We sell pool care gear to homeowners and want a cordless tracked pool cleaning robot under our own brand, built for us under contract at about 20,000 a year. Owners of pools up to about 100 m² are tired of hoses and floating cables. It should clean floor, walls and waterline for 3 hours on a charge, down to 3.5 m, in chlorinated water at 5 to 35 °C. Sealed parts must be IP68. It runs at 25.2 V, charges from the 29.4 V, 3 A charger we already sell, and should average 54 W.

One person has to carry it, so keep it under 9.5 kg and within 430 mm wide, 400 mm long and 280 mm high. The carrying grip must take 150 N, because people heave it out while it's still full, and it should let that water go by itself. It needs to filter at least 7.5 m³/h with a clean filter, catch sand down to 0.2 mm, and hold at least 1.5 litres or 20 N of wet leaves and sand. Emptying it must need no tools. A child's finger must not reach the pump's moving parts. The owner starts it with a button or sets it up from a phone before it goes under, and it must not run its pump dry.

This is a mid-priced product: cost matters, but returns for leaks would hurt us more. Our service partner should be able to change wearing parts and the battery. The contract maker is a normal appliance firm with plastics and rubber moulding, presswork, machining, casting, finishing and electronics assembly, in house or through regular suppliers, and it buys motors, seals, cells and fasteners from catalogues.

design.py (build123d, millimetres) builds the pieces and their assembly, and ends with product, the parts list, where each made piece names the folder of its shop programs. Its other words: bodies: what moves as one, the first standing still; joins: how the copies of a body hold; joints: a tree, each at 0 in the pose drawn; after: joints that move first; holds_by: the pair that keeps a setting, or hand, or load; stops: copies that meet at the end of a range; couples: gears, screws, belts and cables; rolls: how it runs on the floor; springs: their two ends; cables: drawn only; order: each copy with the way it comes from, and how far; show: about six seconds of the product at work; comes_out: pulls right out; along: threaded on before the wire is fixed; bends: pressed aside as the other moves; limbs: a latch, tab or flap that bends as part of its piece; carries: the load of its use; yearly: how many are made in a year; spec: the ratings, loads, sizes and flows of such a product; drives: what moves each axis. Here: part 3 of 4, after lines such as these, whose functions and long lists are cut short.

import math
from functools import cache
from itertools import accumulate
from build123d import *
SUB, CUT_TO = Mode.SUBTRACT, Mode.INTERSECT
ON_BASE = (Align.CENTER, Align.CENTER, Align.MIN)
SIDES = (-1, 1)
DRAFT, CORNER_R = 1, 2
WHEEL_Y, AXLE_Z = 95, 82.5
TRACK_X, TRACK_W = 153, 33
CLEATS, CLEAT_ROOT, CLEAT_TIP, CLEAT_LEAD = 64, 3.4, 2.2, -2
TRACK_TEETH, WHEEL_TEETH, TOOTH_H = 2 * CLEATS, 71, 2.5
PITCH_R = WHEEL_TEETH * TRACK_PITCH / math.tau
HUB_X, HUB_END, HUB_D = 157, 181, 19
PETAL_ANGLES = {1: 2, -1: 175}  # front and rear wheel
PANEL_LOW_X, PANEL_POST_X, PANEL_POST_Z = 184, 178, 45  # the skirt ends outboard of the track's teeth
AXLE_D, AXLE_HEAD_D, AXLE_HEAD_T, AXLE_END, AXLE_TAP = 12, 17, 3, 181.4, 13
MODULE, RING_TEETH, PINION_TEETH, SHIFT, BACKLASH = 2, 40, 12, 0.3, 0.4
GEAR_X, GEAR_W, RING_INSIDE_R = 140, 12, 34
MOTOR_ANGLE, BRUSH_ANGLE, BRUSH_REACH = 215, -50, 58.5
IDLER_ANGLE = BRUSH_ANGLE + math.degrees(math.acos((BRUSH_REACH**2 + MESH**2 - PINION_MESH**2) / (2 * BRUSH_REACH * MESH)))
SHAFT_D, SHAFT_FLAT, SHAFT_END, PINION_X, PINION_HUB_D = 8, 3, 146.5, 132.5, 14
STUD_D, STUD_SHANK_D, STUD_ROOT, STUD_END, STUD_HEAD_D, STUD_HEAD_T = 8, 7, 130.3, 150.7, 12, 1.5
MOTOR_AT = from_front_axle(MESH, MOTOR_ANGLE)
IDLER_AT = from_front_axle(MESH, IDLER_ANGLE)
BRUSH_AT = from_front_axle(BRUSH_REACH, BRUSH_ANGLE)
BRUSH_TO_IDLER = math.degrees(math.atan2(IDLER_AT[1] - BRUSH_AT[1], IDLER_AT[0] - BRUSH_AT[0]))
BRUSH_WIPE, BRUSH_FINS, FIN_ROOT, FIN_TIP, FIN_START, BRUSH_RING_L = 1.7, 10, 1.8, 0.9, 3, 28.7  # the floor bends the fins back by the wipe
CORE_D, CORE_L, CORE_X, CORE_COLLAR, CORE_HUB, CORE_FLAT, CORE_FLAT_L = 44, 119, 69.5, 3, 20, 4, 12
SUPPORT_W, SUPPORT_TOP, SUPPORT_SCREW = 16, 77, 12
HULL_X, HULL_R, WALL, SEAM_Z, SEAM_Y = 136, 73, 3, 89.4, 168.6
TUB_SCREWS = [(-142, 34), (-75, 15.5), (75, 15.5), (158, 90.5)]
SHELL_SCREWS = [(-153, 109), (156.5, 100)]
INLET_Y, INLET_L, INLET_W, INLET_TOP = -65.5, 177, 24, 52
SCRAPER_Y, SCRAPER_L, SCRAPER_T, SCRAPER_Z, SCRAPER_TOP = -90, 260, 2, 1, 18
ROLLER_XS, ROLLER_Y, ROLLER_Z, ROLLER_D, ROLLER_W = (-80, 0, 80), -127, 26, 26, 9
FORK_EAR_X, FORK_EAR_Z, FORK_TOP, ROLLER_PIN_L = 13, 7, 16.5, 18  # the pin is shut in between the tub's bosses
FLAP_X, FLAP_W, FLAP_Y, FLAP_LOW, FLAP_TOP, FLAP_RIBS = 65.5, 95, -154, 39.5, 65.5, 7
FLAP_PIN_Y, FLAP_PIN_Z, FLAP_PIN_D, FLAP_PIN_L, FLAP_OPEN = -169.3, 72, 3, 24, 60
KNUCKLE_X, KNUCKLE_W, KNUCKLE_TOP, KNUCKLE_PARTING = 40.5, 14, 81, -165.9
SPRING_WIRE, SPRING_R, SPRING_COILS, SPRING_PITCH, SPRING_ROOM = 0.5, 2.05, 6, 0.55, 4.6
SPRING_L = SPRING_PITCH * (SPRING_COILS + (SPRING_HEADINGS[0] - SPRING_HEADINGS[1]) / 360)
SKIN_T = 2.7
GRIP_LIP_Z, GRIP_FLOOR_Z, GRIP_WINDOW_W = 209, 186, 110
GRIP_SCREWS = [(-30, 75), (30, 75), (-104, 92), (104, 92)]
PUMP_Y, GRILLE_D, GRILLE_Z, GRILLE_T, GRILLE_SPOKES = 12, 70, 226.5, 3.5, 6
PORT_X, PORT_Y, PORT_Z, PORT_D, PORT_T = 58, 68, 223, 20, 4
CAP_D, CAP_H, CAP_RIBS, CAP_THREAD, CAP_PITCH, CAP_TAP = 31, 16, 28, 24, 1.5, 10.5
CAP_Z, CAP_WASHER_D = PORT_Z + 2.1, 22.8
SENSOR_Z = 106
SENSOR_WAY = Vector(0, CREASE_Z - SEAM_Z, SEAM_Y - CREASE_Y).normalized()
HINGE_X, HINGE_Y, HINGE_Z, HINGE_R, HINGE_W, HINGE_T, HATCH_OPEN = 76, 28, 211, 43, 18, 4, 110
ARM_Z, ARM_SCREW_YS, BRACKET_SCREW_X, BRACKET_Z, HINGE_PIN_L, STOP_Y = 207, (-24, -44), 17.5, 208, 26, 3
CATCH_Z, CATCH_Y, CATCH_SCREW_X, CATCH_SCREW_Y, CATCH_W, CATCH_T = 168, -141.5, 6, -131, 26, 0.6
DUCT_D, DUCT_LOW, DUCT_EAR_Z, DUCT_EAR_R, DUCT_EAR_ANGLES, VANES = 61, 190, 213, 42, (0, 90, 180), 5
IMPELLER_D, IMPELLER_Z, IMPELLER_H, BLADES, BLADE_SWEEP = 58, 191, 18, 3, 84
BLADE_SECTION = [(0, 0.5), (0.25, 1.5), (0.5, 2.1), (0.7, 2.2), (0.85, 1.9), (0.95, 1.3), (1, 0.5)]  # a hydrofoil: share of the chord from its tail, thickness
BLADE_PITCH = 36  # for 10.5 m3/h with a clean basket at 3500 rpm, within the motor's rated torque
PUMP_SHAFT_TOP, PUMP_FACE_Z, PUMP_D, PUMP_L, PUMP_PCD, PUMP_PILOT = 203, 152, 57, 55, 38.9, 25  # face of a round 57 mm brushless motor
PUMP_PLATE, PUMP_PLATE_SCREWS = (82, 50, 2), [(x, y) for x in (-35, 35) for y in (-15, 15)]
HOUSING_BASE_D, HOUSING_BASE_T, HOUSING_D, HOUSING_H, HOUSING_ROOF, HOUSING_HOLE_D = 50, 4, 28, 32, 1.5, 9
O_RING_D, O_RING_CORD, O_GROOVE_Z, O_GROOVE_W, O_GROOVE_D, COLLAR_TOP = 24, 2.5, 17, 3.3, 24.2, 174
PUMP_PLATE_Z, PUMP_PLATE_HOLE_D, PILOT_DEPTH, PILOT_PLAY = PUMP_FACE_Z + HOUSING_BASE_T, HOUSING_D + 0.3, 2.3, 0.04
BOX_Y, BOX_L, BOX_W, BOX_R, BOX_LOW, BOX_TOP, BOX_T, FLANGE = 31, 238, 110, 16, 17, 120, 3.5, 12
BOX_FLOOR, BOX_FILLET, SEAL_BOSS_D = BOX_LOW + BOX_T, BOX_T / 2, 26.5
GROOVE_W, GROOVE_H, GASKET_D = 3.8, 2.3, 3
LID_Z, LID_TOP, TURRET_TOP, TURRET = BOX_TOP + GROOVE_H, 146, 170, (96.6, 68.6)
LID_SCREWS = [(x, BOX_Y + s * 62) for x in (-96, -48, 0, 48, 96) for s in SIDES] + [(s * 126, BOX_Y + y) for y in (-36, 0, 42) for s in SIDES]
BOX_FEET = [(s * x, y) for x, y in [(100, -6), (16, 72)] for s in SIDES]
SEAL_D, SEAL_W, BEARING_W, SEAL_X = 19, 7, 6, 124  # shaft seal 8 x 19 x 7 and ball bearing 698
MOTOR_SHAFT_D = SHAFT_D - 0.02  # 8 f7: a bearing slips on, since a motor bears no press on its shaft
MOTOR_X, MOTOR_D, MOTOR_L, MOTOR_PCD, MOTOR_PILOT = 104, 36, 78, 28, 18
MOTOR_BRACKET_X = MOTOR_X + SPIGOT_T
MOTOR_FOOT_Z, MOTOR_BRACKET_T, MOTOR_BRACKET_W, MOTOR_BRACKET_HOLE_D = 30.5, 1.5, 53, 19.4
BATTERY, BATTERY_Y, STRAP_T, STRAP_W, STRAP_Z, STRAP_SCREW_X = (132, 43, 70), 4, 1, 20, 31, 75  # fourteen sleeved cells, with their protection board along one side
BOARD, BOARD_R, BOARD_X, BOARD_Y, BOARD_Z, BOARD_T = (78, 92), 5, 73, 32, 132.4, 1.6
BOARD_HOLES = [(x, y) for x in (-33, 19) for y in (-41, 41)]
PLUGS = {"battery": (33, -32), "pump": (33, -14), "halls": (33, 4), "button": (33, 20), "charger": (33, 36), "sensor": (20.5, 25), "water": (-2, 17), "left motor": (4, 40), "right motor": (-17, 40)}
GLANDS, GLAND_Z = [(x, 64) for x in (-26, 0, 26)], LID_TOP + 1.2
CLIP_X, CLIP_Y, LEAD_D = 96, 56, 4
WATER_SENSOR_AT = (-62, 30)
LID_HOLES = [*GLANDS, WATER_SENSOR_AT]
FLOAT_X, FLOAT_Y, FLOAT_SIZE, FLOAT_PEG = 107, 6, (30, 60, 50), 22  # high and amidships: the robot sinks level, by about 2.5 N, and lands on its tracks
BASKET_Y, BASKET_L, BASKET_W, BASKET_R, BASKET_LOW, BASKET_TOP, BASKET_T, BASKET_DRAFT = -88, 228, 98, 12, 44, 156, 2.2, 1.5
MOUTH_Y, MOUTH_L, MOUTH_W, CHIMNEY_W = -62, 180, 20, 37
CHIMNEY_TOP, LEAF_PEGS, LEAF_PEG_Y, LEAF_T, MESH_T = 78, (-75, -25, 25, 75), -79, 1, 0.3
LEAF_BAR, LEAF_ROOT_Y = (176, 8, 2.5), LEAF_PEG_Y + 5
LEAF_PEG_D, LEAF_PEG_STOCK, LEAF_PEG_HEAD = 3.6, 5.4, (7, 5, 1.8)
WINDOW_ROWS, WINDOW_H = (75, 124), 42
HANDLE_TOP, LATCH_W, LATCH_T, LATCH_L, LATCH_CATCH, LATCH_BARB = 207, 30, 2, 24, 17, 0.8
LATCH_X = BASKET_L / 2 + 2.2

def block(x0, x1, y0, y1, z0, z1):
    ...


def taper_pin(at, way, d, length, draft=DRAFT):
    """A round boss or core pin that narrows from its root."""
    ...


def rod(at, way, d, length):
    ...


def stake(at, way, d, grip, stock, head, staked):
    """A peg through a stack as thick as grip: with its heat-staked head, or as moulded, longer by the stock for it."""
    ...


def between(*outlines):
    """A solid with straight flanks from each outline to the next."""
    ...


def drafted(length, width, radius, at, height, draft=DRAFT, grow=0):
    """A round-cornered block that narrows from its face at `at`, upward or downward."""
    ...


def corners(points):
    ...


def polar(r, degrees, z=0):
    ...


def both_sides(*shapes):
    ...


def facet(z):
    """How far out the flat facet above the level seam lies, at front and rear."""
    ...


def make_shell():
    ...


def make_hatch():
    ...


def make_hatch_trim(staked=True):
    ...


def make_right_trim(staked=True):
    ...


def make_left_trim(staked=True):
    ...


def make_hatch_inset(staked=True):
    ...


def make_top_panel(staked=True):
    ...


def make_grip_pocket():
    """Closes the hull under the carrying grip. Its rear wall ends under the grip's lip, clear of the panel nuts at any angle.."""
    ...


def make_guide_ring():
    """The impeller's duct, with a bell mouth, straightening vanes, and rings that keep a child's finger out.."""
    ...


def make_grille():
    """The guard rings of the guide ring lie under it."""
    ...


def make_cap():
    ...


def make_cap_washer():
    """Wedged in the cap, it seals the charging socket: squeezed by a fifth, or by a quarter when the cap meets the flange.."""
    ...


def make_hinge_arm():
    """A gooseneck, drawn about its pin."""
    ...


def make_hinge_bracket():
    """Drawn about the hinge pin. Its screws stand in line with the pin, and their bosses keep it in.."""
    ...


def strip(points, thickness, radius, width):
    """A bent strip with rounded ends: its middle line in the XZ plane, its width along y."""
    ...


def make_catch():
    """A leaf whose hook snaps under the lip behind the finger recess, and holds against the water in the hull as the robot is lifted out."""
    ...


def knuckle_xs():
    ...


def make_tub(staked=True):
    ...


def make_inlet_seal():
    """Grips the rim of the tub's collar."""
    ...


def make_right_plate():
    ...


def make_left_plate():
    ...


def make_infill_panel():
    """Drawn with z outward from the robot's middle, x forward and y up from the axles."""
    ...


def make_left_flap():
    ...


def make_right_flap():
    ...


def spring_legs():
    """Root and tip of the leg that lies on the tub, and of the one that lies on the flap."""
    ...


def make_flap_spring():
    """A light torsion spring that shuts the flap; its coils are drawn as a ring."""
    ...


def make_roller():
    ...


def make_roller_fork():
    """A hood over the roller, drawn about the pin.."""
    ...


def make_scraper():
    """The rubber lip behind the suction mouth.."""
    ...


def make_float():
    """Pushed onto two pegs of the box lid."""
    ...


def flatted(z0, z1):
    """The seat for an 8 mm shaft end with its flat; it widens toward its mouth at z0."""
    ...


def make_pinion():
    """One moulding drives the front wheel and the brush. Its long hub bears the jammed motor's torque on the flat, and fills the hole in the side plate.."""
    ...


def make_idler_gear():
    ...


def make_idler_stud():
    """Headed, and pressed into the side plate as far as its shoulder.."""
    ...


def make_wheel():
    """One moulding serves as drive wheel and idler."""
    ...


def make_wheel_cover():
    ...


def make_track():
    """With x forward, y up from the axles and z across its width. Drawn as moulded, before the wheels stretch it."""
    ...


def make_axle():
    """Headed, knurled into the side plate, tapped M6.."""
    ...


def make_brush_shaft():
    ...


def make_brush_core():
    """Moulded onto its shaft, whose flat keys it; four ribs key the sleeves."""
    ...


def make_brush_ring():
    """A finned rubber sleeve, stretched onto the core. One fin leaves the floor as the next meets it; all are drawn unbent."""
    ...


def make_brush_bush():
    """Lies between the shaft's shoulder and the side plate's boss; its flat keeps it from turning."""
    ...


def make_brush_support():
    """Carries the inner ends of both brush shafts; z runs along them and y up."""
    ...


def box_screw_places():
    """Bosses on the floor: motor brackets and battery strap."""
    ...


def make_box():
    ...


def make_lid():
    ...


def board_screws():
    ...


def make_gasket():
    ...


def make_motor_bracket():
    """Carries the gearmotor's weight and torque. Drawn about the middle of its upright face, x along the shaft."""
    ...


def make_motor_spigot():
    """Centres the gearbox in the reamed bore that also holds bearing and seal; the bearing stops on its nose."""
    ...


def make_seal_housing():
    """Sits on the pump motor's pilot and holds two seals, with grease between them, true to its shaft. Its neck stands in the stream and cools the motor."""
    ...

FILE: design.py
def make_pump_plate():
    with BuildPart() as plate:
        with BuildSketch():
            RectangleRounded(*PUMP_PLATE[:2], 8)
            Circle(PUMP_PLATE_HOLE_D / 2, mode=SUB)
            with PolarLocations(PUMP_PCD / 2, 4, 45):
                Circle(2.25, mode=SUB)
            with Locations(*PUMP_PLATE_SCREWS):
                Circle(1.8, mode=SUB)
        extrude(amount=PUMP_PLATE[2])
    return plate.part


def strap_line():
    x, low, high = BATTERY[0] / 2 + 3.5, STRAP_T / 2, BOX_FLOOR + BATTERY[2] + 1.4 - STRAP_Z + STRAP_T / 2
    return [(-STRAP_SCREW_X - 5, low), (-x, low), (-x, high), (x, high), (x, low), (STRAP_SCREW_X + 5, low)]


def make_battery_strap():
    with BuildPart() as strap:
        add(strip(strap_line(), STRAP_T, STRAP_T, STRAP_W))
        with Locations((-STRAP_SCREW_X, 0), (STRAP_SCREW_X, 0)):
            Cylinder(1.8, 4, mode=SUB)
    return strap.part


def make_battery_pad():
    with BuildPart() as pad:
        with BuildSketch():
            RectangleRounded(BATTERY[0] - 10, STRAP_W, 3)
        extrude(amount=2)
    return pad.part


def make_board():
    with BuildPart() as board:
        with BuildSketch():
            RectangleRounded(*BOARD, BOARD_R)
            with Locations(*BOARD_HOLES):
                Circle(1.6, mode=SUB)
        extrude(amount=BOARD_T)
    return board.part


def blade_rib(angle, inner, outer, below, above):
    """The upright section of a blade at an angle from its middle."""
    z = IMPELLER_H / 2 - angle / 360 * BLADE_PITCH
    return corners([polar(inner, angle, z - below), polar(outer, angle, z - below), polar(outer, angle, z + above), polar(inner, angle, z + above)])


def blade_angles():
    return [BLADE_SWEEP * (share - 0.5) for share, _ in BLADE_SECTION]


def make_impeller():
    """Three left-handed blades: it turns anticlockwise, seen from above, to lift the water, and so tightens its screw."""
    seat = PUMP_SHAFT_TOP - IMPELLER_Z
    with BuildPart() as impeller:
        add(taper_pin((0, 0, 0), (0, 0, 1), 15, IMPELLER_H, 0.5))
        blade = Solid.make_loft([blade_rib(a, 6, IMPELLER_D / 2, t / 2, t / 2) for a, (_, t) in zip(blade_angles(), BLADE_SECTION)])
        add([blade.rotate(Axis.Z, 360 * k / BLADES) for k in range(BLADES)])
        add(flatted(0, seat), mode=SUB)
        add(Solid.make_cone(4.4, 4, 0.4), mode=SUB)
        add(taper_pin((0, 0, seat + 2.5), (0, 0, 1), 9.4, 6, -DRAFT), mode=SUB)
        Cylinder(2.2, 2 * IMPELLER_H, mode=SUB)
    return impeller.part


# ---------------------------------------------------------------- Filter basket
def basket_wall(side):
    """The outer face of the front, right, rear or left wall, with y running up it."""
    lean = math.radians(BASKET_DRAFT)
    out = polar(1, 90 - 90 * side)
    normal = out * math.cos(lean) - Vector(0, 0, math.sin(lean))
    reach = (BASKET_L if side % 2 else BASKET_W) / 2
    return Plane(Vector(0, BASKET_Y, BASKET_TOP) + out * reach, x_dir=Vector(0, 0, 1).cross(out), z_dir=normal)


def window_rows(side):
    """The end walls leave the upper row to the lid's latches."""
    return WINDOW_ROWS[:1] if side % 2 else WINDOW_ROWS


def mesh_place(side):
    rows = window_rows(side)
    return basket_wall(side).location * Pos(0, sum(rows) / len(rows) - BASKET_TOP)


def basket_windows(side):
    wall, (count, pitch) = basket_wall(side), (2, 33) if side % 2 else (4, 48)
    places = [wall * Pos((k - (count - 1) / 2) * pitch, z - BASKET_TOP, -BASKET_T - 0.5) for k in range(count) for z in window_rows(side)]
    return [p * drafted(pitch - 6, WINDOW_H, 3, (0, 0, 0), BASKET_T + 1, -2) for p in places]


def make_basket(staked=True):
    top, floor = (0, BASKET_Y, BASKET_TOP), BASKET_LOW + BASKET_T
    mouth = (0, MOUTH_Y, CHIMNEY_TOP)
    with BuildPart() as basket:
        add(drafted(BASKET_L, BASKET_W, BASKET_R, top, BASKET_LOW - BASKET_TOP, BASKET_DRAFT))
        fillet(basket.edges().group_by(Axis.Z)[0], 3)
        add(drafted(BASKET_L, BASKET_W, BASKET_R, top, -2.5, 2, 2))
        add(drafted(BASKET_L, BASKET_W, BASKET_R, top, floor - BASKET_TOP, BASKET_DRAFT, -BASKET_T), mode=SUB)
        add(drafted(MOUTH_L + 10, CHIMNEY_W, 10.2, (0, INLET_Y, CHIMNEY_TOP), floor - CHIMNEY_TOP, -0.6))
        add(drafted(MOUTH_L + 10, CHIMNEY_W, 10.2, (0, INLET_Y, CHIMNEY_TOP - BASKET_T), BASKET_LOW + BASKET_T - CHIMNEY_TOP, -0.6, -BASKET_T), mode=SUB)
        add(drafted(MOUTH_L, MOUTH_W, 6, mouth, -BASKET_T - 0.1, -DRAFT), mode=SUB)
        add([stake((x, LEAF_PEG_Y, CHIMNEY_TOP), (0, 0, 1), LEAF_PEG_D, LEAF_T + LEAF_BAR[2], LEAF_PEG_STOCK, LEAF_PEG_HEAD, staked) for x in LEAF_PEGS])
        add([w for side in range(4) for w in basket_windows(side)], mode=SUB)
        root, tip, under = BASKET_L / 2 - 1, LATCH_X + 0.15 + LATCH_BARB, BASKET_TOP - LATCH_CATCH
        for y in (BASKET_Y - 4, BASKET_Y + 4):  # ramped lugs for the lid's latches
            add(both_sides(between(*(corners([(x, y - w, under), (x, y + w, under), (x, y + w, under + h), (x, y - w, under + h)]) for x, w, h in ((root, 1.2, 7), (tip, 1.1, 1))))))
    return basket.part


def make_inlet_leaf():
    """Lifts with the flow and falls shut on the inlet."""
    with BuildPart() as leaf:
        with BuildSketch():
            with Locations((0, INLET_Y)):
                RectangleRounded(MOUTH_L + 8, CHIMNEY_W, 5)
            with Locations(*((x, LEAF_PEG_Y) for x in LEAF_PEGS)):
                Circle(1.6, mode=SUB)
        extrude(amount=LEAF_T)
    return leaf.part


def make_leaf_bar():
    """Staked on the pegs, it holds the leaf's edge down and gives it a straight line to bend about."""
    length, width, height = LEAF_BAR
    with BuildPart() as bar:
        add(drafted(length, width, 3, (0, 0, 0), height))
        add([taper_pin((x, 0, 0), (0, 0, 1), LEAF_PEG_D + 0.2, height) for x in LEAF_PEGS], mode=SUB)
    return bar.part


def make_basket_lid():
    """A latch at each end makes the handle lift the basket too. The shut hatch stands just over the handle, and so keeps the basket on the inlet."""
    with BuildPart() as lid:
        add(drafted(BASKET_L, BASKET_W, BASKET_R, (0, 0, 0), BASKET_T, 2, 2))
        add(drafted(2 * (LATCH_X + LATCH_T), LATCH_W, 0.5, (0, 0, 0), BASKET_T, 2))
        add([drafted(LATCH_T, LATCH_W, 0.5, (s * (LATCH_X + LATCH_T / 2), 0, 0), -LATCH_L, 0.5) for s in SIDES])
        add(both_sides(latch_window()), mode=SUB)
        add(drafted(BASKET_L, BASKET_W, BASKET_R, (0, 0, 0), -7, BASKET_DRAFT, -0.2 - BASKET_T) - drafted(BASKET_L, BASKET_W, BASKET_R, (0, 0, 0), -7, -DRAFT, -BASKET_T - 2.2))
        with GridLocations(52, 46, 4, 2) as places:
            windows = [p * drafted(46, 30, 4, (0, 0, 0), BASKET_T, -2) for p in places.locations]
        add(windows, mode=SUB)
        add(drafted(BASKET_L, 2.4, 0.8, (0, 0, BASKET_T), 10))
        add(drafted(100, 3.6, 1, (0, 0, BASKET_T), HANDLE_TOP - BASKET_TOP - BASKET_T, 0.5) - lid_finger_hole())
    return lid.part


def latch_window():
    return block(LATCH_X - 0.5, LATCH_X + 50, -6.5, 6.5, -LATCH_CATCH - 0.1, -9)


def lid_finger_hole():
    with BuildSketch(Plane.XZ.offset(3)) as hole:
        with Locations((0, BASKET_T + 24)):
            RectangleRounded(80, 22, 8)
    return Solid.extrude(hole.sketch.face(), (0, 90, 0))


def mesh(length, width):
    with BuildPart() as cloth:
        with BuildSketch():
            RectangleRounded(length, width, 3)
        extrude(amount=MESH_T)
    return cloth.part


def make_long_mesh():
    return mesh(194, 99)


def make_end_mesh():
    return mesh(66, WINDOW_H + 8)


def make_lid_mesh():
    return mesh(208, 82)


# ---------------------------------------------------------------- Bought parts
def turned(*points):
    with BuildPart() as part:
        with BuildSketch(Plane.XZ):
            Polygon(*points, align=None)
        revolve()
    return part.part


def pan_screw(d, length, head_d, head_h, point):
    with BuildPart() as screw:
        add(turned((0, -length), (d / 2 - point * 0.5 * (1 if point > 1 else 0.9), -length), (d / 2, point - length), (d / 2, 0), (head_d / 2, 0), (head_d / 2, head_h / 2), (head_d / 3, head_h), (0, head_h)))
        with Locations((0, 0, head_h)):
            Box(head_d / 2, d / 5, head_h, mode=SUB)
            Box(d / 5, head_d / 2, head_h, mode=SUB)
    return screw.part


def ring(bore, outside, height):
    return turned((bore / 2, 0), (outside / 2, 0), (outside / 2, height), (bore / 2, height))


def dowel(d, length):
    return turned((0, 0), (d * 0.4, 0), (d / 2, 0.4), (d / 2, length - 0.4), (d * 0.4, length), (0, length))


def nut(d, flats, height):
    with BuildPart() as part:
        with BuildSketch():
            RegularPolygon(flats / 2, 6, major_radius=False)
            Circle(d / 2, mode=SUB)
        extrude(amount=height)
    return part.part


def make_shaft_seal():
    lip = MOTOR_SHAFT_D / 2
    return turned((lip, 0), (SEAL_D / 2, 0), (SEAL_D / 2, SEAL_W - 0.4), (SEAL_D / 2 - 0.4, SEAL_W), (8, SEAL_W), (8, 2), (5.6, 2), (5.6, SEAL_W - 1), (lip, SEAL_W - 1))


def make_gland():
    with BuildPart() as gland:
        add(turned((3, -8), (6, -8), (6, 5.5), (8.4, 5.5), (8.35, 16), (7.95, 17.1), (6, 22), (2, 22), (2, 12), (3, 12)))
        add(nut(12, 15, 3.5))
    return gland.part


def make_gearmotor():
    r = MOTOR_D / 2
    with BuildPart() as case:
        add(turned((0, -MOTOR_L), (r - 3, -MOTOR_L), (r - 3, 10 - MOTOR_L), (r - 0.2, 10 - MOTOR_L), (r - 0.2, -31), (r, -31), (r, 0), (MOTOR_PILOT / 2, 0), (MOTOR_PILOT / 2, 2), (SHAFT_D / 2 + 0.03, 2), (SHAFT_D / 2 + 0.03, -14), (0, -14)))
        with PolarLocations(MOTOR_PCD / 2, 4, 45):
            Cylinder(1.5, 14, mode=SUB)
    return case.part


def motor_shaft(length, flat):
    r = MOTOR_SHAFT_D / 2
    with BuildPart() as shaft:
        add(turned((0, -13.9), (r, -13.9), (r, length - 0.5), (r - 0.5, length), (0, length)))
        add(block(SHAFT_FLAT, 10, -10, 10, length - flat, length + 1), mode=SUB)
        add(rod((0, 0, length), (0, 0, -1), 4, 10), mode=SUB)
    return shaft.part


def make_pump_motor():
    r = PUMP_D / 2
    with BuildPart() as case:
        add(turned((0, -PUMP_L), (r - 1, -PUMP_L), (r, 1 - PUMP_L), (r, -1), (r - 1, 0), (PUMP_PILOT / 2, 0), (PUMP_PILOT / 2, 2), (SHAFT_D / 2 + 0.03, 2), (SHAFT_D / 2 + 0.03, -14), (0, -14)))
        with PolarLocations(PUMP_PCD / 2, 4, 45):
            Cylinder(2, 16, mode=SUB)
    return case.part


def make_battery():
    with BuildPart() as pack:
        with BuildSketch():
            RectangleRounded(*BATTERY[:2], 9)
        extrude(amount=BATTERY[2])
    return pack.part


def make_socket():
    """Flange on z = 0, M20 thread below it, M24 neck for the cap above, two pins in the well."""
    with BuildPart() as socket:
        add(turned((0, -20), (6, -20), (6, -14), (PORT_D / 2, -14), (PORT_D / 2, 0), (14, 0), (14, 2), (CAP_THREAD / 2, 2), (CAP_THREAD / 2, 10.5), (10.5, 10.5), (10.5, 13.5), (7.5, 13.5), (7.5, 3), (0, 3)))
        with Locations((-3, 0, 3), (3, 0, 3)):
            Cylinder(1, 8, align=ON_BASE)
    return socket.part


def make_button():
    """Water stands on both sides of its plunger, so that depth cannot press it."""
    return turned((0, -20), (6, -20), (6, -14), (PORT_D / 2, -14), (PORT_D / 2, 0), (13.5, 0), (13.5, 3), (12, 5), (9.5, 5), (9.5, 4), (9, 4), (9, 5.6), (0, 6.2))


def make_sensor():
    return turned((0, -26), (6, -26), (6, -18), (PORT_D / 2, -18), (PORT_D / 2, 0), (12.5, 0), (12, 2), (8, 2), (8, 1.4), (0, 1.4))


def make_water_sensor():
    """Hexagon on z = 0, M12 thread below it, the prism above."""
    with BuildPart() as sensor:
        add(turned((0, -14), (4, -14), (4, -9), (6, -9), (6, 3.5), (4.5, 3.5), (4.5, 6), (0, 10.5)))
        add(nut(12, 17, 3.5))
    return sensor.part


def make_o_ring():
    with BuildPart() as o_ring:
        Torus((O_RING_D + O_RING_CORD) / 2, O_RING_CORD / 2)
    return o_ring.part


def make_desiccant():
    with BuildPart() as sachet:
        Box(40, 24, 6, align=ON_BASE)
        fillet(sachet.edges(), 2)
    return sachet.part


# ---------------------------------------------------------------- Places
def facing(at, up):
    return Location(Plane(at, z_dir=up))


def on_side(s, y, z, angle=0, x=0):
    """On the left (-1) or right (1) side: z outward, x turned up from forward by the angle."""
    return Location(Plane((s * x, y, z), x_dir=(0, *tuple(polar(1, angle))[:2]), z_dir=(s, 0, 0)))


def wheel_angle(end):
    """The angle nearest to 45 degrees less than that of the petals at which a wheel's gaps take the track's teeth."""
    step = 360 / WHEEL_TEETH
    first = 90 + math.degrees(CLEAT_LEAD / PITCH_R) if end < 0 else 270 + math.degrees((CLEAT_LEAD - math.pi * PITCH_R - 2 * WHEEL_Y) / PITCH_R)
    return first + step * round((PETAL_ANGLES[end] - 45 - first) / step)


def meshing(angle, teeth, toward):
    """The angle of a small gear that lies in that direction from another."""
    return toward + 180 + 180 / PINION_TEETH - (angle - toward) * teeth / PINION_TEETH


UP, DOWN, FORWARD, BACK = (0, 0, 1), (0, 0, -1), (0, 1, 0), (0, -1, 0)
PINION_TURN = meshing(wheel_angle(1), RING_TEETH, MOTOR_ANGLE)
IDLER_TURN = meshing(wheel_angle(1), RING_TEETH, IDLER_ANGLE)
BRUSH_TURN = meshing(IDLER_TURN, PINION_TEETH, BRUSH_TO_IDLER - 180)

SPRING_PLACES = [on_side(1, FLAP_PIN_Y, FLAP_PIN_Z, 0, s * (FLAP_X + KNUCKLE_X + KNUCKLE_W / 2 - SPRING_ROOM / 2) - SPRING_L / 2) for s in SIDES]
SENSOR_AT = Vector(0, facet(SENSOR_Z), SENSOR_Z)
WHEELS = [(s, end) for s in SIDES for end in (1, -1)]
RING_STARTS = [CORE_COLLAR / 2 + k * (BRUSH_RING_L + 0.3) if k >= 0 else -CORE_COLLAR / 2 + k * (BRUSH_RING_L + 0.3) + 0.3 for k in (-2, -1, 0, 1)]

if __name__ == "__main__":
    screw_29, screw_29_long, screw_35 = pan_screw(2.9, 9.5, 5.5, 2.4, 2.3), pan_screw(2.9, 13, 5.5, 2.4, 2.3), pan_screw(3.5, 13, 6.6, 2.9, 2.8)
    screw_m3, screw_m4, screw_m4_long, screw_m6 = pan_screw(3, 10, 5.6, 2.4, 0.4), pan_screw(4, 8, 8, 3.1, 0.5), pan_screw(4, 12, 8, 3.1, 0.5), pan_screw(6, 12, 12, 4.6, 0.6)
    wheel, cover, track, axle, panel = make_wheel(), make_wheel_cover(), make_track(), make_axle(), make_infill_panel()
    pinion, idler, seal, gearmotor, motor_bracket = make_pinion(), make_idler_gear(), make_shaft_seal(), make_gearmotor(), make_motor_bracket()
    gearmotor_shaft, pump_shaft = motor_shaft(SHAFT_END - MOTOR_X, SHAFT_END - PINION_X + 0.3), motor_shaft(PUMP_SHAFT_TOP - PUMP_FACE_Z, PUMP_SHAFT_TOP - IMPELLER_Z + 0.5)
    brush_shaft, brush_core, brush_ring, bush = make_brush_shaft(), make_brush_core(), make_brush_ring(), make_brush_bush()
    roller, fork, foam, arm, bracket, gland = make_roller(), make_roller_fork(), make_float(), make_hinge_arm(), make_hinge_bracket(), make_gland()
    long_mesh, end_mesh, panel_nut, gland_nut = make_long_mesh(), make_end_mesh(), nut(PORT_D, 24, 4), nut(12, 15, 3)
    inner_ring, outer_ring, axle_washer = ring(SHAFT_D, 11.5, BEARING_W), ring(11.6, SEAL_D, BEARING_W), ring(6.4, 18, 1.6)
    flap_spring, flap_pin, roller_pin, hinge_pin = make_flap_spring(), dowel(FLAP_PIN_D, FLAP_PIN_L), dowel(4, ROLLER_PIN_L), dowel(4, HINGE_PIN_L)
    brush_gear, stud, spigot, gland_washer = make_pinion(), make_idler_stud(), make_motor_spigot(), ring(12, 15, 1.5)
    assembly = Compound(children=[
        make_tub(),  # Tub-1
        make_left_plate(),  # Left side plate-1
        make_right_plate(),  # Right side plate-1
        *[on_side(s, y, z, 0, HULL_X + WALL) * screw_35 for s in SIDES for y, z in TUB_SCREWS + SHELL_SCREWS],  # Plate screw
        make_shell(),  # Shell-1
        make_top_panel(),  # Top panel-1
        make_left_trim(),  # Left trim-1
        make_right_trim(),  # Right trim-1
        make_grip_pocket(),  # Grip pocket-1
        *[facing((x, y, GRIP_FLOOR_Z), DOWN) * screw_35 for x, y in GRIP_SCREWS],  # Grip screw
        Pos(0, PUMP_Y) * make_guide_ring(),  # Guide ring-1
        *[facing(polar(DUCT_EAR_R, a, DUCT_EAR_Z - 3) + (0, PUMP_Y, 0), DOWN) * screw_29 for a in DUCT_EAR_ANGLES],  # Guide ring screw
        Pos(0, PUMP_Y, GRILLE_Z) * make_grille(),  # Outlet grille-1
        Pos(0, PUMP_Y, GRILLE_Z + 1.5) * screw_29,  # Grille screw-1
        Pos(-PORT_X, PORT_Y, PORT_Z) * make_socket(),  # Charging socket-1
        Pos(-PORT_X, PORT_Y, CAP_Z) * make_cap(),  # Charging cap-1
        Pos(-PORT_X, PORT_Y, CAP_Z + CAP_H - 5) * make_cap_washer(),  # Cap washer-1
        Pos(PORT_X, PORT_Y, PORT_Z) * make_button(),  # Start button-1
        Location(Plane(SENSOR_AT, x_dir=(1, 0, 0), z_dir=SENSOR_WAY)) * make_sensor(),  # Infrared sensor-1
        *[facing((s * PORT_X, PORT_Y, PORT_Z - PORT_T), DOWN) * panel_nut for s in SIDES],  # Panel nut
        Location(Plane(SENSOR_AT - SENSOR_WAY * 1.1 * SKIN_T * SENSOR_WAY.Y, x_dir=(1, 0, 0), z_dir=-SENSOR_WAY)) * panel_nut,  # Panel nut-3
        make_hatch(),  # Hatch-1
        make_hatch_trim(),  # Hatch trim-1
        make_hatch_inset(),  # Hatch inset-1
        *[on_side(1, HINGE_Y, HINGE_Z, 0, s * HINGE_X) * arm for s in SIDES],  # Hinge arm
        *[facing((s * HINGE_X, y, ARM_Z - HINGE_T), DOWN) * screw_29_long for s in SIDES for y in ARM_SCREW_YS],  # Arm screw
        *[Pos(s * HINGE_X, HINGE_Y, HINGE_Z) * bracket for s in SIDES],  # Hinge bracket
        *[on_side(1, HINGE_Y, HINGE_Z, 0, s * HINGE_X - HINGE_PIN_L / 2) * hinge_pin for s in SIDES],  # Hinge pin
        *[facing((s * HINGE_X + d * BRACKET_SCREW_X, HINGE_Y, BRACKET_Z - 3), DOWN) * screw_29 for s in SIDES for d in SIDES],  # Bracket screw
        Pos(0, CATCH_SCREW_Y, CATCH_Z) * Rot(0, 0, -90) * make_catch(),  # Hatch catch-1
        *[facing((s * CATCH_SCREW_X, CATCH_SCREW_Y, CATCH_Z - CATCH_T), DOWN) * screw_29 for s in SIDES],  # Catch screw
        Pos(-FLAP_X, 0) * make_left_flap(),  # Left drain flap-1
        Pos(FLAP_X, 0) * make_right_flap(),  # Right drain flap-1
        *[on_side(1, FLAP_PIN_Y, FLAP_PIN_Z, 0, x - FLAP_PIN_L / 2) * flap_pin for x in knuckle_xs()],  # Flap pin
        *[place * flap_spring for place in SPRING_PLACES],  # Flap spring
        *[on_side(1, ROLLER_Y, ROLLER_Z, 0, x) * roller for x in ROLLER_XS],  # Roller
        *[Pos(x, ROLLER_Y, ROLLER_Z) * fork for x in ROLLER_XS],  # Roller fork
        *[on_side(1, ROLLER_Y, ROLLER_Z, 0, x - ROLLER_PIN_L / 2) * roller_pin for x in ROLLER_XS],  # Roller pin
        *[Pos(x + d * FORK_EAR_X, ROLLER_Y, ROLLER_Z + FORK_EAR_Z + 2.5) * screw_29 for x in ROLLER_XS for d in SIDES],  # Fork screw
        Pos(0, SCRAPER_Y + SCRAPER_T / 2, (SCRAPER_TOP + SCRAPER_Z) / 2) * Rot(90, 0, 0) * make_scraper(),  # Scraper-1
        Pos(0, INLET_Y, INLET_TOP) * make_inlet_seal(),  # Inlet seal-1
        *[Pos(s * FLOAT_X, FLOAT_Y, LID_TOP) * foam for s in SIDES],  # Float
        *[on_side(s, end * WHEEL_Y, AXLE_Z) * axle for s, end in WHEELS],  # Axle
        *[on_side(s, end * WHEEL_Y, AXLE_Z, wheel_angle(end)) * wheel for s, end in WHEELS],  # Wheel
        *[on_side(s, end * WHEEL_Y, AXLE_Z, 0, AXLE_END) * axle_washer for s, end in WHEELS],  # Axle washer
        *[on_side(s, end * WHEEL_Y, AXLE_Z, 0, AXLE_END + 1.6) * screw_m6 for s, end in WHEELS],  # Axle screw, thread lock
        *[on_side(s, end * WHEEL_Y, AXLE_Z, wheel_angle(end) + 45) * cover for s, end in WHEELS],  # Wheel cover
        *[on_side(1, 0, AXLE_Z, 0, s * (TRACK_X + TRACK_W / 2)) * track for s in SIDES],  # Track
        *[on_side(s, 0, AXLE_Z) * panel for s in SIDES],  # Infill panel
        *[facing((s * (PANEL_POST_X - 2.5), 0, AXLE_Z + d * PANEL_POST_Z), (-s, 0, 0)) * screw_35 for s in SIDES for d in SIDES],  # Panel screw
        *[on_side(s, *MOTOR_AT, PINION_TURN) * pinion for s in SIDES],  # Pinion
        *[on_side(s, *BRUSH_AT, BRUSH_TURN) * brush_gear for s in SIDES],  # Brush gear
        *[on_side(s, *at, 0, SHAFT_END + 2) * screw_m4 for s in SIDES for at in (MOTOR_AT, BRUSH_AT)],  # Pinion screw, thread lock
        *[on_side(s, *IDLER_AT, IDLER_TURN) * idler for s in SIDES],  # Idler gear
        *[on_side(s, *IDLER_AT) * stud for s in SIDES],  # Idler stud
        *[on_side(s, *BRUSH_AT, BRUSH_TURN) * brush_shaft for s in SIDES],  # Brush shaft
        *[on_side(s, *BRUSH_AT, BRUSH_TURN, CORE_X) * brush_core for s in SIDES],  # Brush core
        *[on_side(1, *BRUSH_AT, BRUSH_TURN, s * (CORE_X + start + BRUSH_RING_L / 2) - BRUSH_RING_L / 2) * brush_ring for s in SIDES for start in RING_STARTS],  # Brush sleeve
        *[on_side(s, *BRUSH_AT) * bush for s in SIDES],  # Brush bush
        on_side(1, *BRUSH_AT) * make_brush_support(),  # Brush support-1
        *[Pos(0, BRUSH_AT[0] + d * SUPPORT_SCREW, SUPPORT_TOP + 10) * screw_35 for d in SIDES],  # Support screw
        make_box(),  # Motor box-1
        *[facing((x, y, BOX_LOW - 3), DOWN) * screw_35 for x, y in BOX_FEET],  # Box screw
        Pos(0, BOX_Y, BOX_TOP + GROOVE_H / 2) * make_gasket(),  # Box gasket-1
        make_lid(),  # Box lid-1
        *[Pos(x, y, LID_Z + BOX_T) * screw_35 for x, y in LID_SCREWS],  # Lid screw
        *[on_side(s, *MOTOR_AT, 0, MOTOR_X) * gearmotor for s in SIDES],  # Gearmotor
        *[on_side(s, *MOTOR_AT, PINION_TURN, MOTOR_X) * gearmotor_shaft for s in SIDES],  # Gearmotor shaft
        *[on_side(s, *MOTOR_AT, 0, MOTOR_X) * spigot for s in SIDES],  # Motor spigot
        *[Pos(s * MOTOR_BRACKET_X, *MOTOR_AT) * Rot(0, 0, 90 - 90 * s) * motor_bracket for s in SIDES],  # Motor bracket
        *[on_side(s, *MOTOR_AT, 0, MOTOR_BRACKET_X + MOTOR_BRACKET_T) * Pos(polar(MOTOR_PCD / 2, 45 + 90 * k)) * screw_m3 for s in SIDES for k in range(4)],  # Gearmotor screw, thread lock
        *[Pos(x, y, z + MOTOR_BRACKET_T) * screw_29 for x, y, z in box_screw_places()[:-2]],  # Motor bracket screw
        *[on_side(s, *MOTOR_AT, 0, SEAL_X - BEARING_W) * outer_ring for s in SIDES],  # Bearing outer ring
        *[on_side(s, *MOTOR_AT, 0, SEAL_X - BEARING_W) * inner_ring for s in SIDES],  # Bearing inner ring
        *[on_side(s, *MOTOR_AT, 0, SEAL_X + 0.3) * seal for s in SIDES],  # Shaft seal
        Pos(0, PUMP_Y, PUMP_FACE_Z) * make_seal_housing(),  # Seal housing-1
        Pos(0, PUMP_Y, PUMP_FACE_Z + HOUSING_H - HOUSING_ROOF - SEAL_W) * seal,  # Shaft seal-3
        Pos(0, PUMP_Y, PUMP_FACE_Z + HOUSING_H - HOUSING_ROOF - 2 * SEAL_W) * seal,  # Shaft seal-4
        Pos(0, PUMP_Y, PUMP_FACE_Z + O_GROOVE_Z + O_GROOVE_W / 2) * make_o_ring(),  # Housing O-ring-1
        Pos(0, PUMP_Y, PUMP_FACE_Z) * make_pump_motor(),  # Pump motor-1
        Pos(0, PUMP_Y, PUMP_FACE_Z) * pump_shaft,  # Pump motor shaft-1
        Pos(0, PUMP_Y, PUMP_PLATE_Z) * make_pump_plate(),  # Pump plate-1
        *[Pos(0, PUMP_Y) * Pos(polar(PUMP_PCD / 2, 45 + 90 * k, PUMP_PLATE_Z + PUMP_PLATE[2])) * screw_m4_long for k in range(4)],  # Pump motor screw, thread lock
        *[facing((x, PUMP_Y + y, PUMP_PLATE_Z), DOWN) * screw_29 for x, y in PUMP_PLATE_SCREWS],  # Pump plate screw
        Pos(0, PUMP_Y, IMPELLER_Z) * make_impeller(),  # Impeller-1
        Pos(0, PUMP_Y, PUMP_SHAFT_TOP + 2.5) * screw_m4,  # Impeller screw, thread lock-1
        Pos(0, BATTERY_Y, BOX_FLOOR) * make_battery(),  # Battery-1
        Pos(0, BATTERY_Y, BOX_FLOOR + BATTERY[2]) * make_battery_pad(),  # Battery pad-1
        Pos(0, BATTERY_Y, STRAP_Z) * make_battery_strap(),  # Battery strap-1
        *[Pos(x, y, z + STRAP_T) * screw_29 for x, y, z in box_screw_places()[-2:]],  # Strap screw
        Pos(0, 46, BOX_FLOOR) * make_desiccant(),  # Desiccant-1
        Pos(BOARD_X, BOARD_Y, BOARD_Z + BOARD_T) * Rot(0, 180, 0) * make_board(),  # Main board-1
        *[facing((x, y, BOARD_Z), DOWN) * screw_29 for x, y in board_screws()],  # Board screw
        *[Pos(x, y, GLAND_Z) * gland for x, y in GLANDS],  # Cable gland
        Pos(*WATER_SENSOR_AT, GLAND_Z) * make_water_sensor(),  # Water sensor-1
        *[Pos(x, y, LID_TOP) * gland_washer for x, y in LID_HOLES],  # Gland washer
        *[facing((x, y, LID_TOP - BOX_T), DOWN) * gland_nut for x, y in LID_HOLES],  # Gland nut
        make_basket(),  # Filter basket-1
        *[mesh_place(side) * long_mesh for side in (0, 2)],  # Long filter mesh
        *[mesh_place(side) * end_mesh for side in (1, 3)],  # End filter mesh
        Pos(0, 0, CHIMNEY_TOP) * make_inlet_leaf(),  # Inlet leaf-1
        Pos(0, LEAF_PEG_Y, CHIMNEY_TOP + LEAF_T) * make_leaf_bar(),  # Leaf bar-1
        Pos(0, BASKET_Y, BASKET_TOP) * make_basket_lid(),  # Basket lid-1
        Pos(0, BASKET_Y, BASKET_TOP - MESH_T) * make_lid_mesh(),  # Lid filter mesh-1
    ])


# ---------------------------------------------------------------- The product
def made(name, material, finish, **more):
    return {name: {"folder": name.lower().replace(" ", "_"), "material": material, "finish": finish, **more}}


def bought(what, *names, **more):
    return {name: {"bought": what, **more} for name in names}


def thread(male, d, pitch, start, end):
    return {"male": male, "d": d, "pitch": pitch, "from": list(start), "to": list(end)}


def face_threads(d, pitch, circle, depth):
    return [thread(False, d, pitch, polar(circle / 2, 45 + 90 * k), polar(circle / 2, 45 + 90 * k, -depth)) for k in range(4)]


def copies(name, first, last=None):
    return [f"{name}-{k}" for k in range(first, (last or first) + 1)]


def put(what, way=None, travel=30, **more):
    return {"put": what if isinstance(what, list) else [what], **({"from": list(way), "travel": travel} if way else {}), **more}


def hinge(name, at, axis, **more):
    return {"name": name, "type": "hinge", "on": "frame", "moves": name, "at": list(at), "axis": list(axis), **more}


def plug(name):
    x, y = PLUGS[name]
    return ["frame", [BOARD_X - x, BOARD_Y + y, BOARD_Z], list(DOWN)]


def cable(d, finish, start, *points):
    return {"d": d, "finish": finish, "through": [start, *(["frame", list(at), list(way)] for at, way in points)]}


def through_gland(k):
    x, y = GLANDS[k]
    return [((x, y, LID_TOP - 12), UP), ((x, y, GLAND_Z + 22), UP)]


def service_loop(s):
    """From a gland through a fork on the lid to socket or button: long enough to lift the shell and pull the plug."""
    return [((s * 40, 60, 181), (s, -0.2, 0)), ((s * 62, CLIP_Y, 162), (s * 0.6, 0, -1)), ((s * CLIP_X, CLIP_Y, LID_TOP + 2.5), (s, 0, 0)), ((s * 116, 74, 152), FORWARD),
            ((s * 98, 90, 158), (-s, 0, 0.2)), ((s * 74, 78, 172), (-s, -0.6, 0.7)), ((s * PORT_X, PORT_Y, PORT_Z - 20), UP)]


def gearmotor_steps(n, s):
    out = (s, 0, 0)
    return [{"group": f"gearmotor {n}", "steps": [put([f"Gearmotor-{n}", f"Gearmotor shaft-{n}"]), put(f"Motor spigot-{n}", out, 45), put(f"Motor bracket-{n}", out, 75), put(copies("Gearmotor screw, thread lock", 4 * n - 3, 4 * n), out, 12)]},
            {"put": [f"@gearmotor {n}"], "path": [[-36 * s, 0, 0], [0, 0, 110]]}, put(copies("Motor bracket screw", 4 * n - 3, 4 * n), UP, 15),
            put([f"Bearing outer ring-{n}", f"Bearing inner ring-{n}"], out, 32), put(f"Shaft seal-{n}", out, 25)]


def side_steps(n, s, plate):
    out, inward, wheels = (s, 0, 0), (-s, 0, 0), (2 * n - 1, 2 * n)
    return [{"group": f"brush {n}", "steps": [put(f"Brush shaft-{n}"), put(f"Brush core-{n}", inward, 135),  # the core comes moulded on the shaft
                                             put(f"Brush sleeve-{4 * n - 2}", inward, 75), put(f"Brush sleeve-{4 * n - 3}", inward, 45),
                                             put(f"Brush sleeve-{4 * n - 1}", out, 85), put(f"Brush sleeve-{4 * n}", out, 55)]},
            put(f"@brush {n}", out, 140), put(f"Brush bush-{n}", out, 24),
            {"group": f"side {n}", "steps": [put(plate), put(copies("Axle", *wheels), inward, 52), put(f"Idler gear-{n}", out, 15), put(f"Idler stud-{n}", out, 25),
                                            put(f"Infill panel-{n}", out, 15), put(copies("Panel screw", *wheels), inward, 55)]},
            put(f"@side {n}", out, 25), put(copies("Plate screw", 6 * n - 5, 6 * n), out, 70),
            put([f"Pinion-{n}", f"Brush gear-{n}"], out, 22), put(copies("Pinion screw, thread lock", *wheels), out, 12),
            put(copies("Wheel", *wheels), out, 55), put(copies("Axle washer", *wheels), out, 6), put(copies("Axle screw, thread lock", *wheels), out, 16),
            put(f"Track-{n}", out, 45), put(copies("Wheel cover", *wheels), out, 20)]


def roller_steps(n):
    return [{"group": f"roller {n}", "steps": [put(f"Roller fork-{n}"), put(f"Roller-{n}", DOWN, 30), put(f"Roller pin-{n}", (1, 0, 0), 22)]}, put(f"@roller {n}", UP, 90)]


def flap_steps(n, hand):
    return [{"group": f"flap {n}", "steps": [put(f"{hand.title()} drain flap-1"), put(f"Flap spring-{n}", BACK, 20), put(f"Flap pin-{2 * n - 1}", (-1, 0, 0), 26), put(f"Flap pin-{2 * n}", (1, 0, 0), 26)]},
            put(f"@flap {n}", BACK, 30)]


def hinge_steps(n):
    return [{"group": f"hinge {n}", "steps": [put(f"Hinge bracket-{n}"), put(f"Hinge arm-{n}", BACK, 20), put(f"Hinge pin-{n}", (1, 0, 0), 38)]}, put(f"@hinge {n}", DOWN, 130)]


GRAPHITE, BLACK, SILVER, GLOSS = "#45433f plastic", "#262626 plastic", "#cfcfcf paint", "#23272d plastic"
HANDS = [(1, -1, "left"), (2, 1, "right")]
ACROSS = (-1, 0, 0)  # a positive turn drives forward
RATIO = RING_TEETH / PINION_TEETH

product = {
    "name": "Cordless tracked pool cleaning robot",
    "yearly": 20000,
    "pieces": {
        **made("Tub", "ASA", "#333230 plastic", set=True), **made("Left side plate", "ASA", "#333230 plastic"), **made("Right side plate", "ASA", "#333230 plastic"),
        **made("Shell", "ASA", GRAPHITE), **made("Hatch", "ASA", GRAPHITE), **made("Grip pocket", "ASA", BLACK),
        **made("Top panel", "ASA", GLOSS, set=True), **made("Hatch inset", "ASA", GLOSS, set=True),
        **made("Hatch trim", "ASA", SILVER, set=True), **made("Left trim", "ASA", SILVER, set=True), **made("Right trim", "ASA", SILVER, set=True), **made("Outlet grille", "ASA", SILVER),
        **made("Guide ring", "ASA", BLACK), **made("Impeller", "PP-GF30", "#d9c98c plastic"),
        **made("Charging cap", "PP", "#151515 plastic", threads=[thread(False, CAP_THREAD, CAP_PITCH, (0, 0, 0), (0, 0, CAP_TAP))]), **made("Cap washer", "silicone", "black rubber"),
        **made("Hinge arm", "PBT-GF30", BLACK), **made("Hinge bracket", "ASA", BLACK), **made("Hatch catch", "stainless spring steel 301", "stainless steel", flexible=True),
        **made("Left drain flap", "ASA", "#333230 plastic"), **made("Right drain flap", "ASA", "#333230 plastic"), **made("Flap spring", "stainless spring steel 301", "stainless steel", flexible=True),
        **made("Roller", "acetal (POM)", BLACK), **made("Roller fork", "ASA", BLACK), **made("Scraper", "rubber EPDM", "black rubber"), **made("Float", "foam", "white foam"),
        **made("Inlet seal", "rubber EPDM", "black rubber"), **made("Idler stud", "stainless steel 316", "stainless steel"),
        **made("Axle", "stainless steel 316", "stainless steel", threads=[thread(False, 6, 1, (0, 0, AXLE_END), (0, 0, AXLE_END - AXLE_TAP))]),
        **made("Wheel", "acetal (POM)", BLACK), **made("Wheel cover", "ASA", "#33322f plastic"), **made("Infill panel", "ASA", "#33322f plastic"), **made("Track", "TPU", "#b4b4b4 rubber"),  # polyether grade, 90 Shore A
        **made("Pinion", "acetal (POM)", "white plastic"), **made("Idler gear", "acetal (POM)", "white plastic"), **made("Brush gear", "acetal (POM)", "white plastic", folder="pinion"),
        **made("Brush shaft", "stainless steel 316", "stainless steel", threads=[thread(False, 4, 0.7, (0, 0, SHAFT_END), (0, 0, SHAFT_END - 9))]),
        **made("Brush core", "ASA", BLACK), **made("Brush sleeve", "rubber EPDM", "#3a3a3a rubber"), **made("Brush bush", "acetal (POM)", "white plastic"), **made("Brush support", "acetal (POM)", BLACK),
        **made("Motor box", "PC-ABS", BLACK), **made("Box lid", "PC-ABS", BLACK), **made("Box gasket", "silicone", "#b5442e rubber"),
        **made("Motor bracket", "stainless steel 304", "stainless steel"), **made("Pump plate", "stainless steel 304", "stainless steel"),
        **made("Motor spigot", "stainless steel 304", "stainless steel"), **made("Seal housing", "aluminium 6061-T6", "dark grey anodised aluminium"),
        **made("Battery strap", "stainless steel 304", "stainless steel"), **made("Battery pad", "foam", "black foam"), **made("Main board", "FR4", "green"),
        **made("Filter basket", "PP", "white plastic", set=True), **made("Basket lid", "PP", "white plastic"), **made("Inlet leaf", "silicone", "#d8d8d8 rubber"), **made("Leaf bar", "PP", "white plastic"),
        **made("Long filter mesh", "PP", "#c9ccc9 plastic"), **made("End filter mesh", "PP", "#c9ccc9 plastic"), **made("Lid filter mesh", "PP", "#c9ccc9 plastic"),  # woven, 180 micron; drawn as sheet
        **bought("DC gear motor 36 mm, 24 V 8 W, 51:1, 78 rpm, 0.6 N m, long 8 mm stainless shaft, with Hall encoder and suppression capacitors", "Gearmotor", finish="zinc steel", material="steel", grams=320, threads=face_threads(3, 0.5, MOTOR_PCD, 7)),
        **bought("DC gear motor 36 mm, 24 V 8 W, 51:1, 78 rpm, 0.6 N m, long 8 mm stainless shaft, with Hall encoder and suppression capacitors", "Gearmotor shaft", finish="stainless steel", material="stainless steel 316", grams=20,
                 threads=[thread(False, 4, 0.7, (0, 0, SHAFT_END - MOTOR_X), (0, 0, SHAFT_END - MOTOR_X - 10))]),
        **bought("brushless motor 57 mm, 24 V 40 W, 3500 rpm, 0.11 N m, long 8 mm stainless shaft with a hard-chromed seal land, with Hall sensors", "Pump motor", finish="black paint", material="steel", grams=560, threads=face_threads(4, 0.7, PUMP_PCD, 8)),
        **bought("brushless motor 57 mm, 24 V 40 W, 3500 rpm, 0.11 N m, long 8 mm stainless shaft with a hard-chromed seal land, with Hall sensors", "Pump motor shaft", finish="stainless steel", material="stainless steel 316", grams=24,
                 threads=[thread(False, 4, 0.7, (0, 0, PUMP_SHAFT_TOP - PUMP_FACE_Z), (0, 0, PUMP_SHAFT_TOP - PUMP_FACE_Z - 10))]),
        **bought("lithium-ion battery pack 25.2 V 6.4 Ah, 7S2P 18650, with protection board, fuse and thermistor", "Battery", finish="blue plastic", material="PVC", grams=740),
        **bought("twin-lip pressure shaft seal 8 x 19 x 7 (TCV), 3 bar, NBR with stainless spring, greased", "Shaft seal", finish="black rubber", material="rubber NBR", grams=3),
        **bought("ORING 24x2.5", "Housing O-ring"), **bought("BEARING 698", "Bearing outer ring", "Bearing inner ring"),
        **bought("charging socket M20, two pins, 30 V 5 A, IP68, with a sealed plug at its back", "Charging socket", finish="black plastic", material="PBT-GF30", grams=16,
                 threads=[thread(True, PORT_D, 1.5, (0, 0, 0), (0, 0, -14)), thread(True, CAP_THREAD, CAP_PITCH, (0, 0, 2), (0, 0, 10.5))]),
        **bought("latching push button switch M20 with LED, 36 V 0.5 A, flooded plunger over a potted reed contact, IP68 to 5 m, with a sealed plug at its back", "Start button", finish="#3a3a3a plastic", material="PBT-GF30", grams=14, threads=[thread(True, PORT_D, 1.5, (0, 0, 0), (0, 0, -14))]),
        **bought("infrared distance sensor M20, 3.3 V, potted, IP68, with a sealed plug at its back", "Infrared sensor", finish="#2a1414 plastic", material="PC", grams=14, threads=[thread(True, PORT_D, 1.5, (0, 0, 0), (0, 0, -18))]),
        **bought("optical water sensor M12, 3.3 V, high when wet, IP68", "Water sensor", finish="clear", material="PPSU", grams=4, threads=[thread(True, 12, 1.5, (0, 0, 0), (0, 0, -9))]),
        **bought("panel nut M20 x 1.5", "Panel nut", finish="black plastic", material="PA6", grams=1, threads=[thread(False, PORT_D, 1.5, (0, 0, 0), (0, 0, 4))]),
        **bought("GLAND M12", "Cable gland"), **bought("gland lock nut M12 x 1.5", "Gland nut", finish="black plastic", material="PA6", grams=0.4, threads=[thread(False, 12, 1.5, (0, 0, 0), (0, 0, 3))]),
        **bought("sealing washer 12 x 15 x 1.5 for an M12 gland, EPDM", "Gland washer", finish="black rubber", material="rubber EPDM", grams=0.1),
        **bought("silica gel sachet 5 g, self-adhesive", "Desiccant", finish="white paper", material="card", grams=5),
        **bought("TAPPING 2.9x9.5", "Guide ring screw", "Grille screw", "Bracket screw", "Catch screw", "Fork screw", "Motor bracket screw", "Pump plate screw", "Strap screw", "Board screw", finish="stainless steel"),
        **bought("TAPPING 3.5x13", "Grip screw", "Panel screw", "Support screw", "Lid screw", "Plate screw", "Box screw", finish="stainless steel"),
        **bought("TAPPING 2.9x13", "Arm screw", finish="stainless steel"),
        **bought("ISO7045 M3x10", "Gearmotor screw, thread lock", finish="stainless steel"), **bought("ISO7045 M4x8", "Pinion screw, thread lock", "Impeller screw, thread lock", finish="stainless steel"),
        **bought("ISO7045 M4x12", "Pump motor screw, thread lock", finish="stainless steel"), **bought("ISO7045 M6x12", "Axle screw, thread lock", finish="stainless steel"),
        **bought("wide washer DIN 9021 M6, A4", "Axle washer", finish="stainless steel", material="stainless steel 316", grams=2.8),
        **bought("ISO2338 4x18", "Roller pin", finish="stainless steel"), **bought("ISO2338 4x26", "Hinge pin", finish="stainless steel"),
        **bought("grooved pin ISO 8741 3 x 24, stainless", "Flap pin", finish="stainless steel", material="stainless steel 316", grams=1.3),  # the staked lug flows into its grooves; drawn plain
    },
    "bodies": {
        "frame": ["Tub-1"],
        **{name: parts for n, s, hand in HANDS for name, parts in {
            f"{hand} drive wheel": [f"Wheel-{2 * n - 1}", f"Wheel cover-{2 * n - 1}"],
            f"{hand} idler wheel": [f"Wheel-{2 * n}", f"Wheel cover-{2 * n}"],
            f"{hand} pinion": [f"Pinion-{n}", f"Pinion screw, thread lock-{2 * n - 1}", f"Gearmotor shaft-{n}", f"Bearing inner ring-{n}"],
            f"{hand} idler gear": [f"Idler gear-{n}"],
            f"{hand} brush": [f"Brush shaft-{n}", f"Brush core-{n}", *copies("Brush sleeve", 4 * n - 3, 4 * n), f"Brush gear-{n}", f"Pinion screw, thread lock-{2 * n}"],
            f"{hand} flap": [f"{hand.title()} drain flap-1"]}.items()},
        "cap": ["Charging cap-1", "Cap washer-1"],
        "impeller": ["Impeller-1", "Impeller screw, thread lock-1", "Pump motor shaft-1"],
        "hatch": ["Hatch-1", "Hatch trim-1", "Hatch inset-1", "Hatch catch-1", *copies("Hinge arm", 1, 2), *copies("Arm screw", 1, 4), *copies("Catch screw", 1, 2)],
        "basket": ["Filter basket-1", "Basket lid-1", "Inlet leaf-1", "Leaf bar-1", "Lid filter mesh-1", *copies("Long filter mesh", 1, 2), *copies("End filter mesh", 1, 2)],
        **{f"roller {n}": [f"Roller-{n}"] for n in (1, 2, 3)},
    },
    "joins": [
        *([name, "Shell-1", "stake"] for name in ("Top panel-1", "Left trim-1", "Right trim-1")),
        ["Hatch trim-1", "Hatch-1", "stake"], ["Hatch inset-1", "Hatch-1", "stake"], ["Filter basket-1", "Leaf bar-1", "stake"],
        *([name, "Filter basket-1", "weld"] for name in copies("Long filter mesh", 1, 2) + copies("End filter mesh", 1, 2)), ["Lid filter mesh-1", "Basket lid-1", "weld"],
        ["Basket lid-1", "Filter basket-1", "snap"],  # the user unlatches it to empty the basket; it has no joint of its own
        ["Cap washer-1", "Charging cap-1", "press"], ["Inlet leaf-1", "Filter basket-1", "press"], ["Scraper-1", "Tub-1", "press"], ["Inlet seal-1", "Tub-1", "press"], ["Desiccant-1", "Motor box-1", "glue"], ["Battery pad-1", "Battery-1", "glue"],
        *(["Tub-1", f"Flap pin-{n}", "stake"] for n in range(1, 5)), *([f"Roller pin-{n}", f"Roller fork-{n}", "press"] for n in (1, 2, 3)),
        *([f"Wheel cover-{n}", f"Wheel-{n}", "snap"] for n in range(1, 5)), *([name, "Seal housing-1", "press"] for name in copies("Shaft seal", 3, 4)),
        *([f"Bearing inner ring-{n}", f"Gearmotor shaft-{n}", "glue"] for n in (1, 2)),  # a slip fit; a drop of retaining compound on the seat keeps the ring from creeping, and the spigot catches what is wiped off
        *(join for n, s, hand in HANDS for plate in [f"{hand.title()} side plate-1"] for join in (
            [f"Axle-{2 * n - 1}", plate, "press"], [f"Axle-{2 * n}", plate, "press"], [f"Brush core-{n}", f"Brush shaft-{n}", "overmould"],
            *([sleeve, f"Brush core-{n}", "press"] for sleeve in copies("Brush sleeve", 4 * n - 3, 4 * n)),
            [f"Hinge pin-{n}", f"Hinge bracket-{n}", "press"], [f"Float-{n}", "Box lid-1", "press"], [f"Idler stud-{n}", plate, "press"],
            [f"Shaft seal-{n}", "Motor box-1", "press"], [f"Bearing outer ring-{n}", "Motor box-1", "press"])),
    ],
    "joints": [
        *(joint for n, s, hand in HANDS for joint in (
            hinge(f"{hand} drive wheel", (s * (HUB_X + HUB_END) / 2, WHEEL_Y, AXLE_Z), ACROSS), hinge(f"{hand} idler wheel", (s * (HUB_X + HUB_END) / 2, -WHEEL_Y, AXLE_Z), ACROSS),
            hinge(f"{hand} pinion", (s * (SEAL_X - BEARING_W / 2), *MOTOR_AT), ACROSS), hinge(f"{hand} idler gear", (s * (GEAR_X + STUD_END) / 2, *IDLER_AT), ACROSS), hinge(f"{hand} brush", (s * CORE_X, *BRUSH_AT), ACROSS),
            hinge(f"{hand} flap", (s * FLAP_X, FLAP_PIN_Y, FLAP_PIN_Z), ACROSS, range=[0, FLAP_OPEN], holds_by=[f"Flap spring-{n}", f"{hand.title()} drain flap-1"]))),
        hinge("impeller", (0, PUMP_Y, PUMP_FACE_Z), UP),
        hinge("hatch", (0, HINGE_Y, HINGE_Z), ACROSS, range=[0, HATCH_OPEN], holds_by=["Hatch catch-1", "Shell-1"]),  # open, it leans past centre on its stops
        {"name": "basket", "type": "slide", "on": "frame", "moves": "basket", "at": [0, BASKET_Y, BASKET_LOW], "axis": list(UP), "range": [0, 130], "comes_out": True, "holds_by": "hand", "after": {"hatch": HATCH_OPEN}},
        {"name": "cap", "type": "screw", "on": "frame", "moves": "cap", "at": [-PORT_X, PORT_Y, CAP_Z], "axis": list(UP), "pitch": CAP_PITCH, "range": [0, 2160], "comes_out": True, "holds_by": ["Cap washer-1", "Charging socket-1"]},
        *(hinge(f"roller {n}", (x, ROLLER_Y, ROLLER_Z), ACROSS) for n, x in enumerate(ROLLER_XS, 1)),
    ],
    "stops": [
        {"joint": "hatch", "at": 0, "between": ["Hatch-1", "Shell-1"]}, {"joint": "hatch", "at": HATCH_OPEN, "between": ["Hinge arm-1", "Shell-1"]}, {"joint": "basket", "at": 0, "between": ["Filter basket-1", "Tub-1"]},
        *({"joint": f"{hand} flap", "at": at, "between": [f"{hand.title()} drain flap-1", "Tub-1"]} for n, s, hand in HANDS for at in (0, FLAP_OPEN)),
    ],
    "couples": [couple for n, s, hand in HANDS for couple in (
        {"follows": f"{hand} pinion", "drive": f"{hand} drive wheel", "ratio": -RATIO, "between": [f"Pinion-{n}", f"Wheel-{2 * n - 1}"]},
        {"follows": f"{hand} idler gear", "drive": f"{hand} drive wheel", "ratio": -RATIO, "between": [f"Idler gear-{n}", f"Wheel-{2 * n - 1}"]},
        {"follows": f"{hand} brush", "drive": f"{hand} idler gear", "ratio": -1, "between": [f"Brush gear-{n}", f"Idler gear-{n}"]},
        {"follows": f"{hand} idler wheel", "drive": f"{hand} drive wheel", "between": [f"Wheel-{2 * n}", f"Wheel-{2 * n - 1}"], "belt": f"Track-{n}"})],
    "springs": [{"copy": f"Flap spring-{n}", "from": ["frame", fixed], "to": [f"{hand} flap", moving]}
                for n, s, hand in HANDS for fixed, moving in [[list((SPRING_PLACES[n - 1] * Pos(tip)).position) for _, tip in spring_legs()]]],
    "bends": [["Hatch catch-1", "Shell-1"]],
    "limbs": [{"name": "inlet leaf", "of": "Inlet leaf-1", "box": [[-MOUTH_L, LEAF_ROOT_Y, -1], [MOUTH_L, INLET_Y + CHIMNEY_W, LEAF_T + 1]], "at": [0, LEAF_ROOT_Y, CHIMNEY_TOP + LEAF_T], "axis": [1, 0, 0], "range": [0, 70]}],
    "carries": [{"on": ["Filter basket-1"], "newtons": 20}],
    "rolls": {"along": list(FORWARD), "wheels": [[f"{hand} drive wheel", f"Wheel-{2 * n - 1}"] for n, s, hand in HANDS]},  # the wheels run on the tracks, and only these on the floor

    "drives": [
        *({"joint": f"{hand} drive wheel", "by": [f"Gearmotor-{n}", f"Gearmotor shaft-{n}"], "rated": 1.8, "peak": 4, "speed": 140} for n, s, hand in HANDS),
        {"joint": "impeller", "by": ["Pump motor-1", "Pump motor shaft-1"], "rated": 0.11, "peak": 0.145, "speed": 21000},
    ],
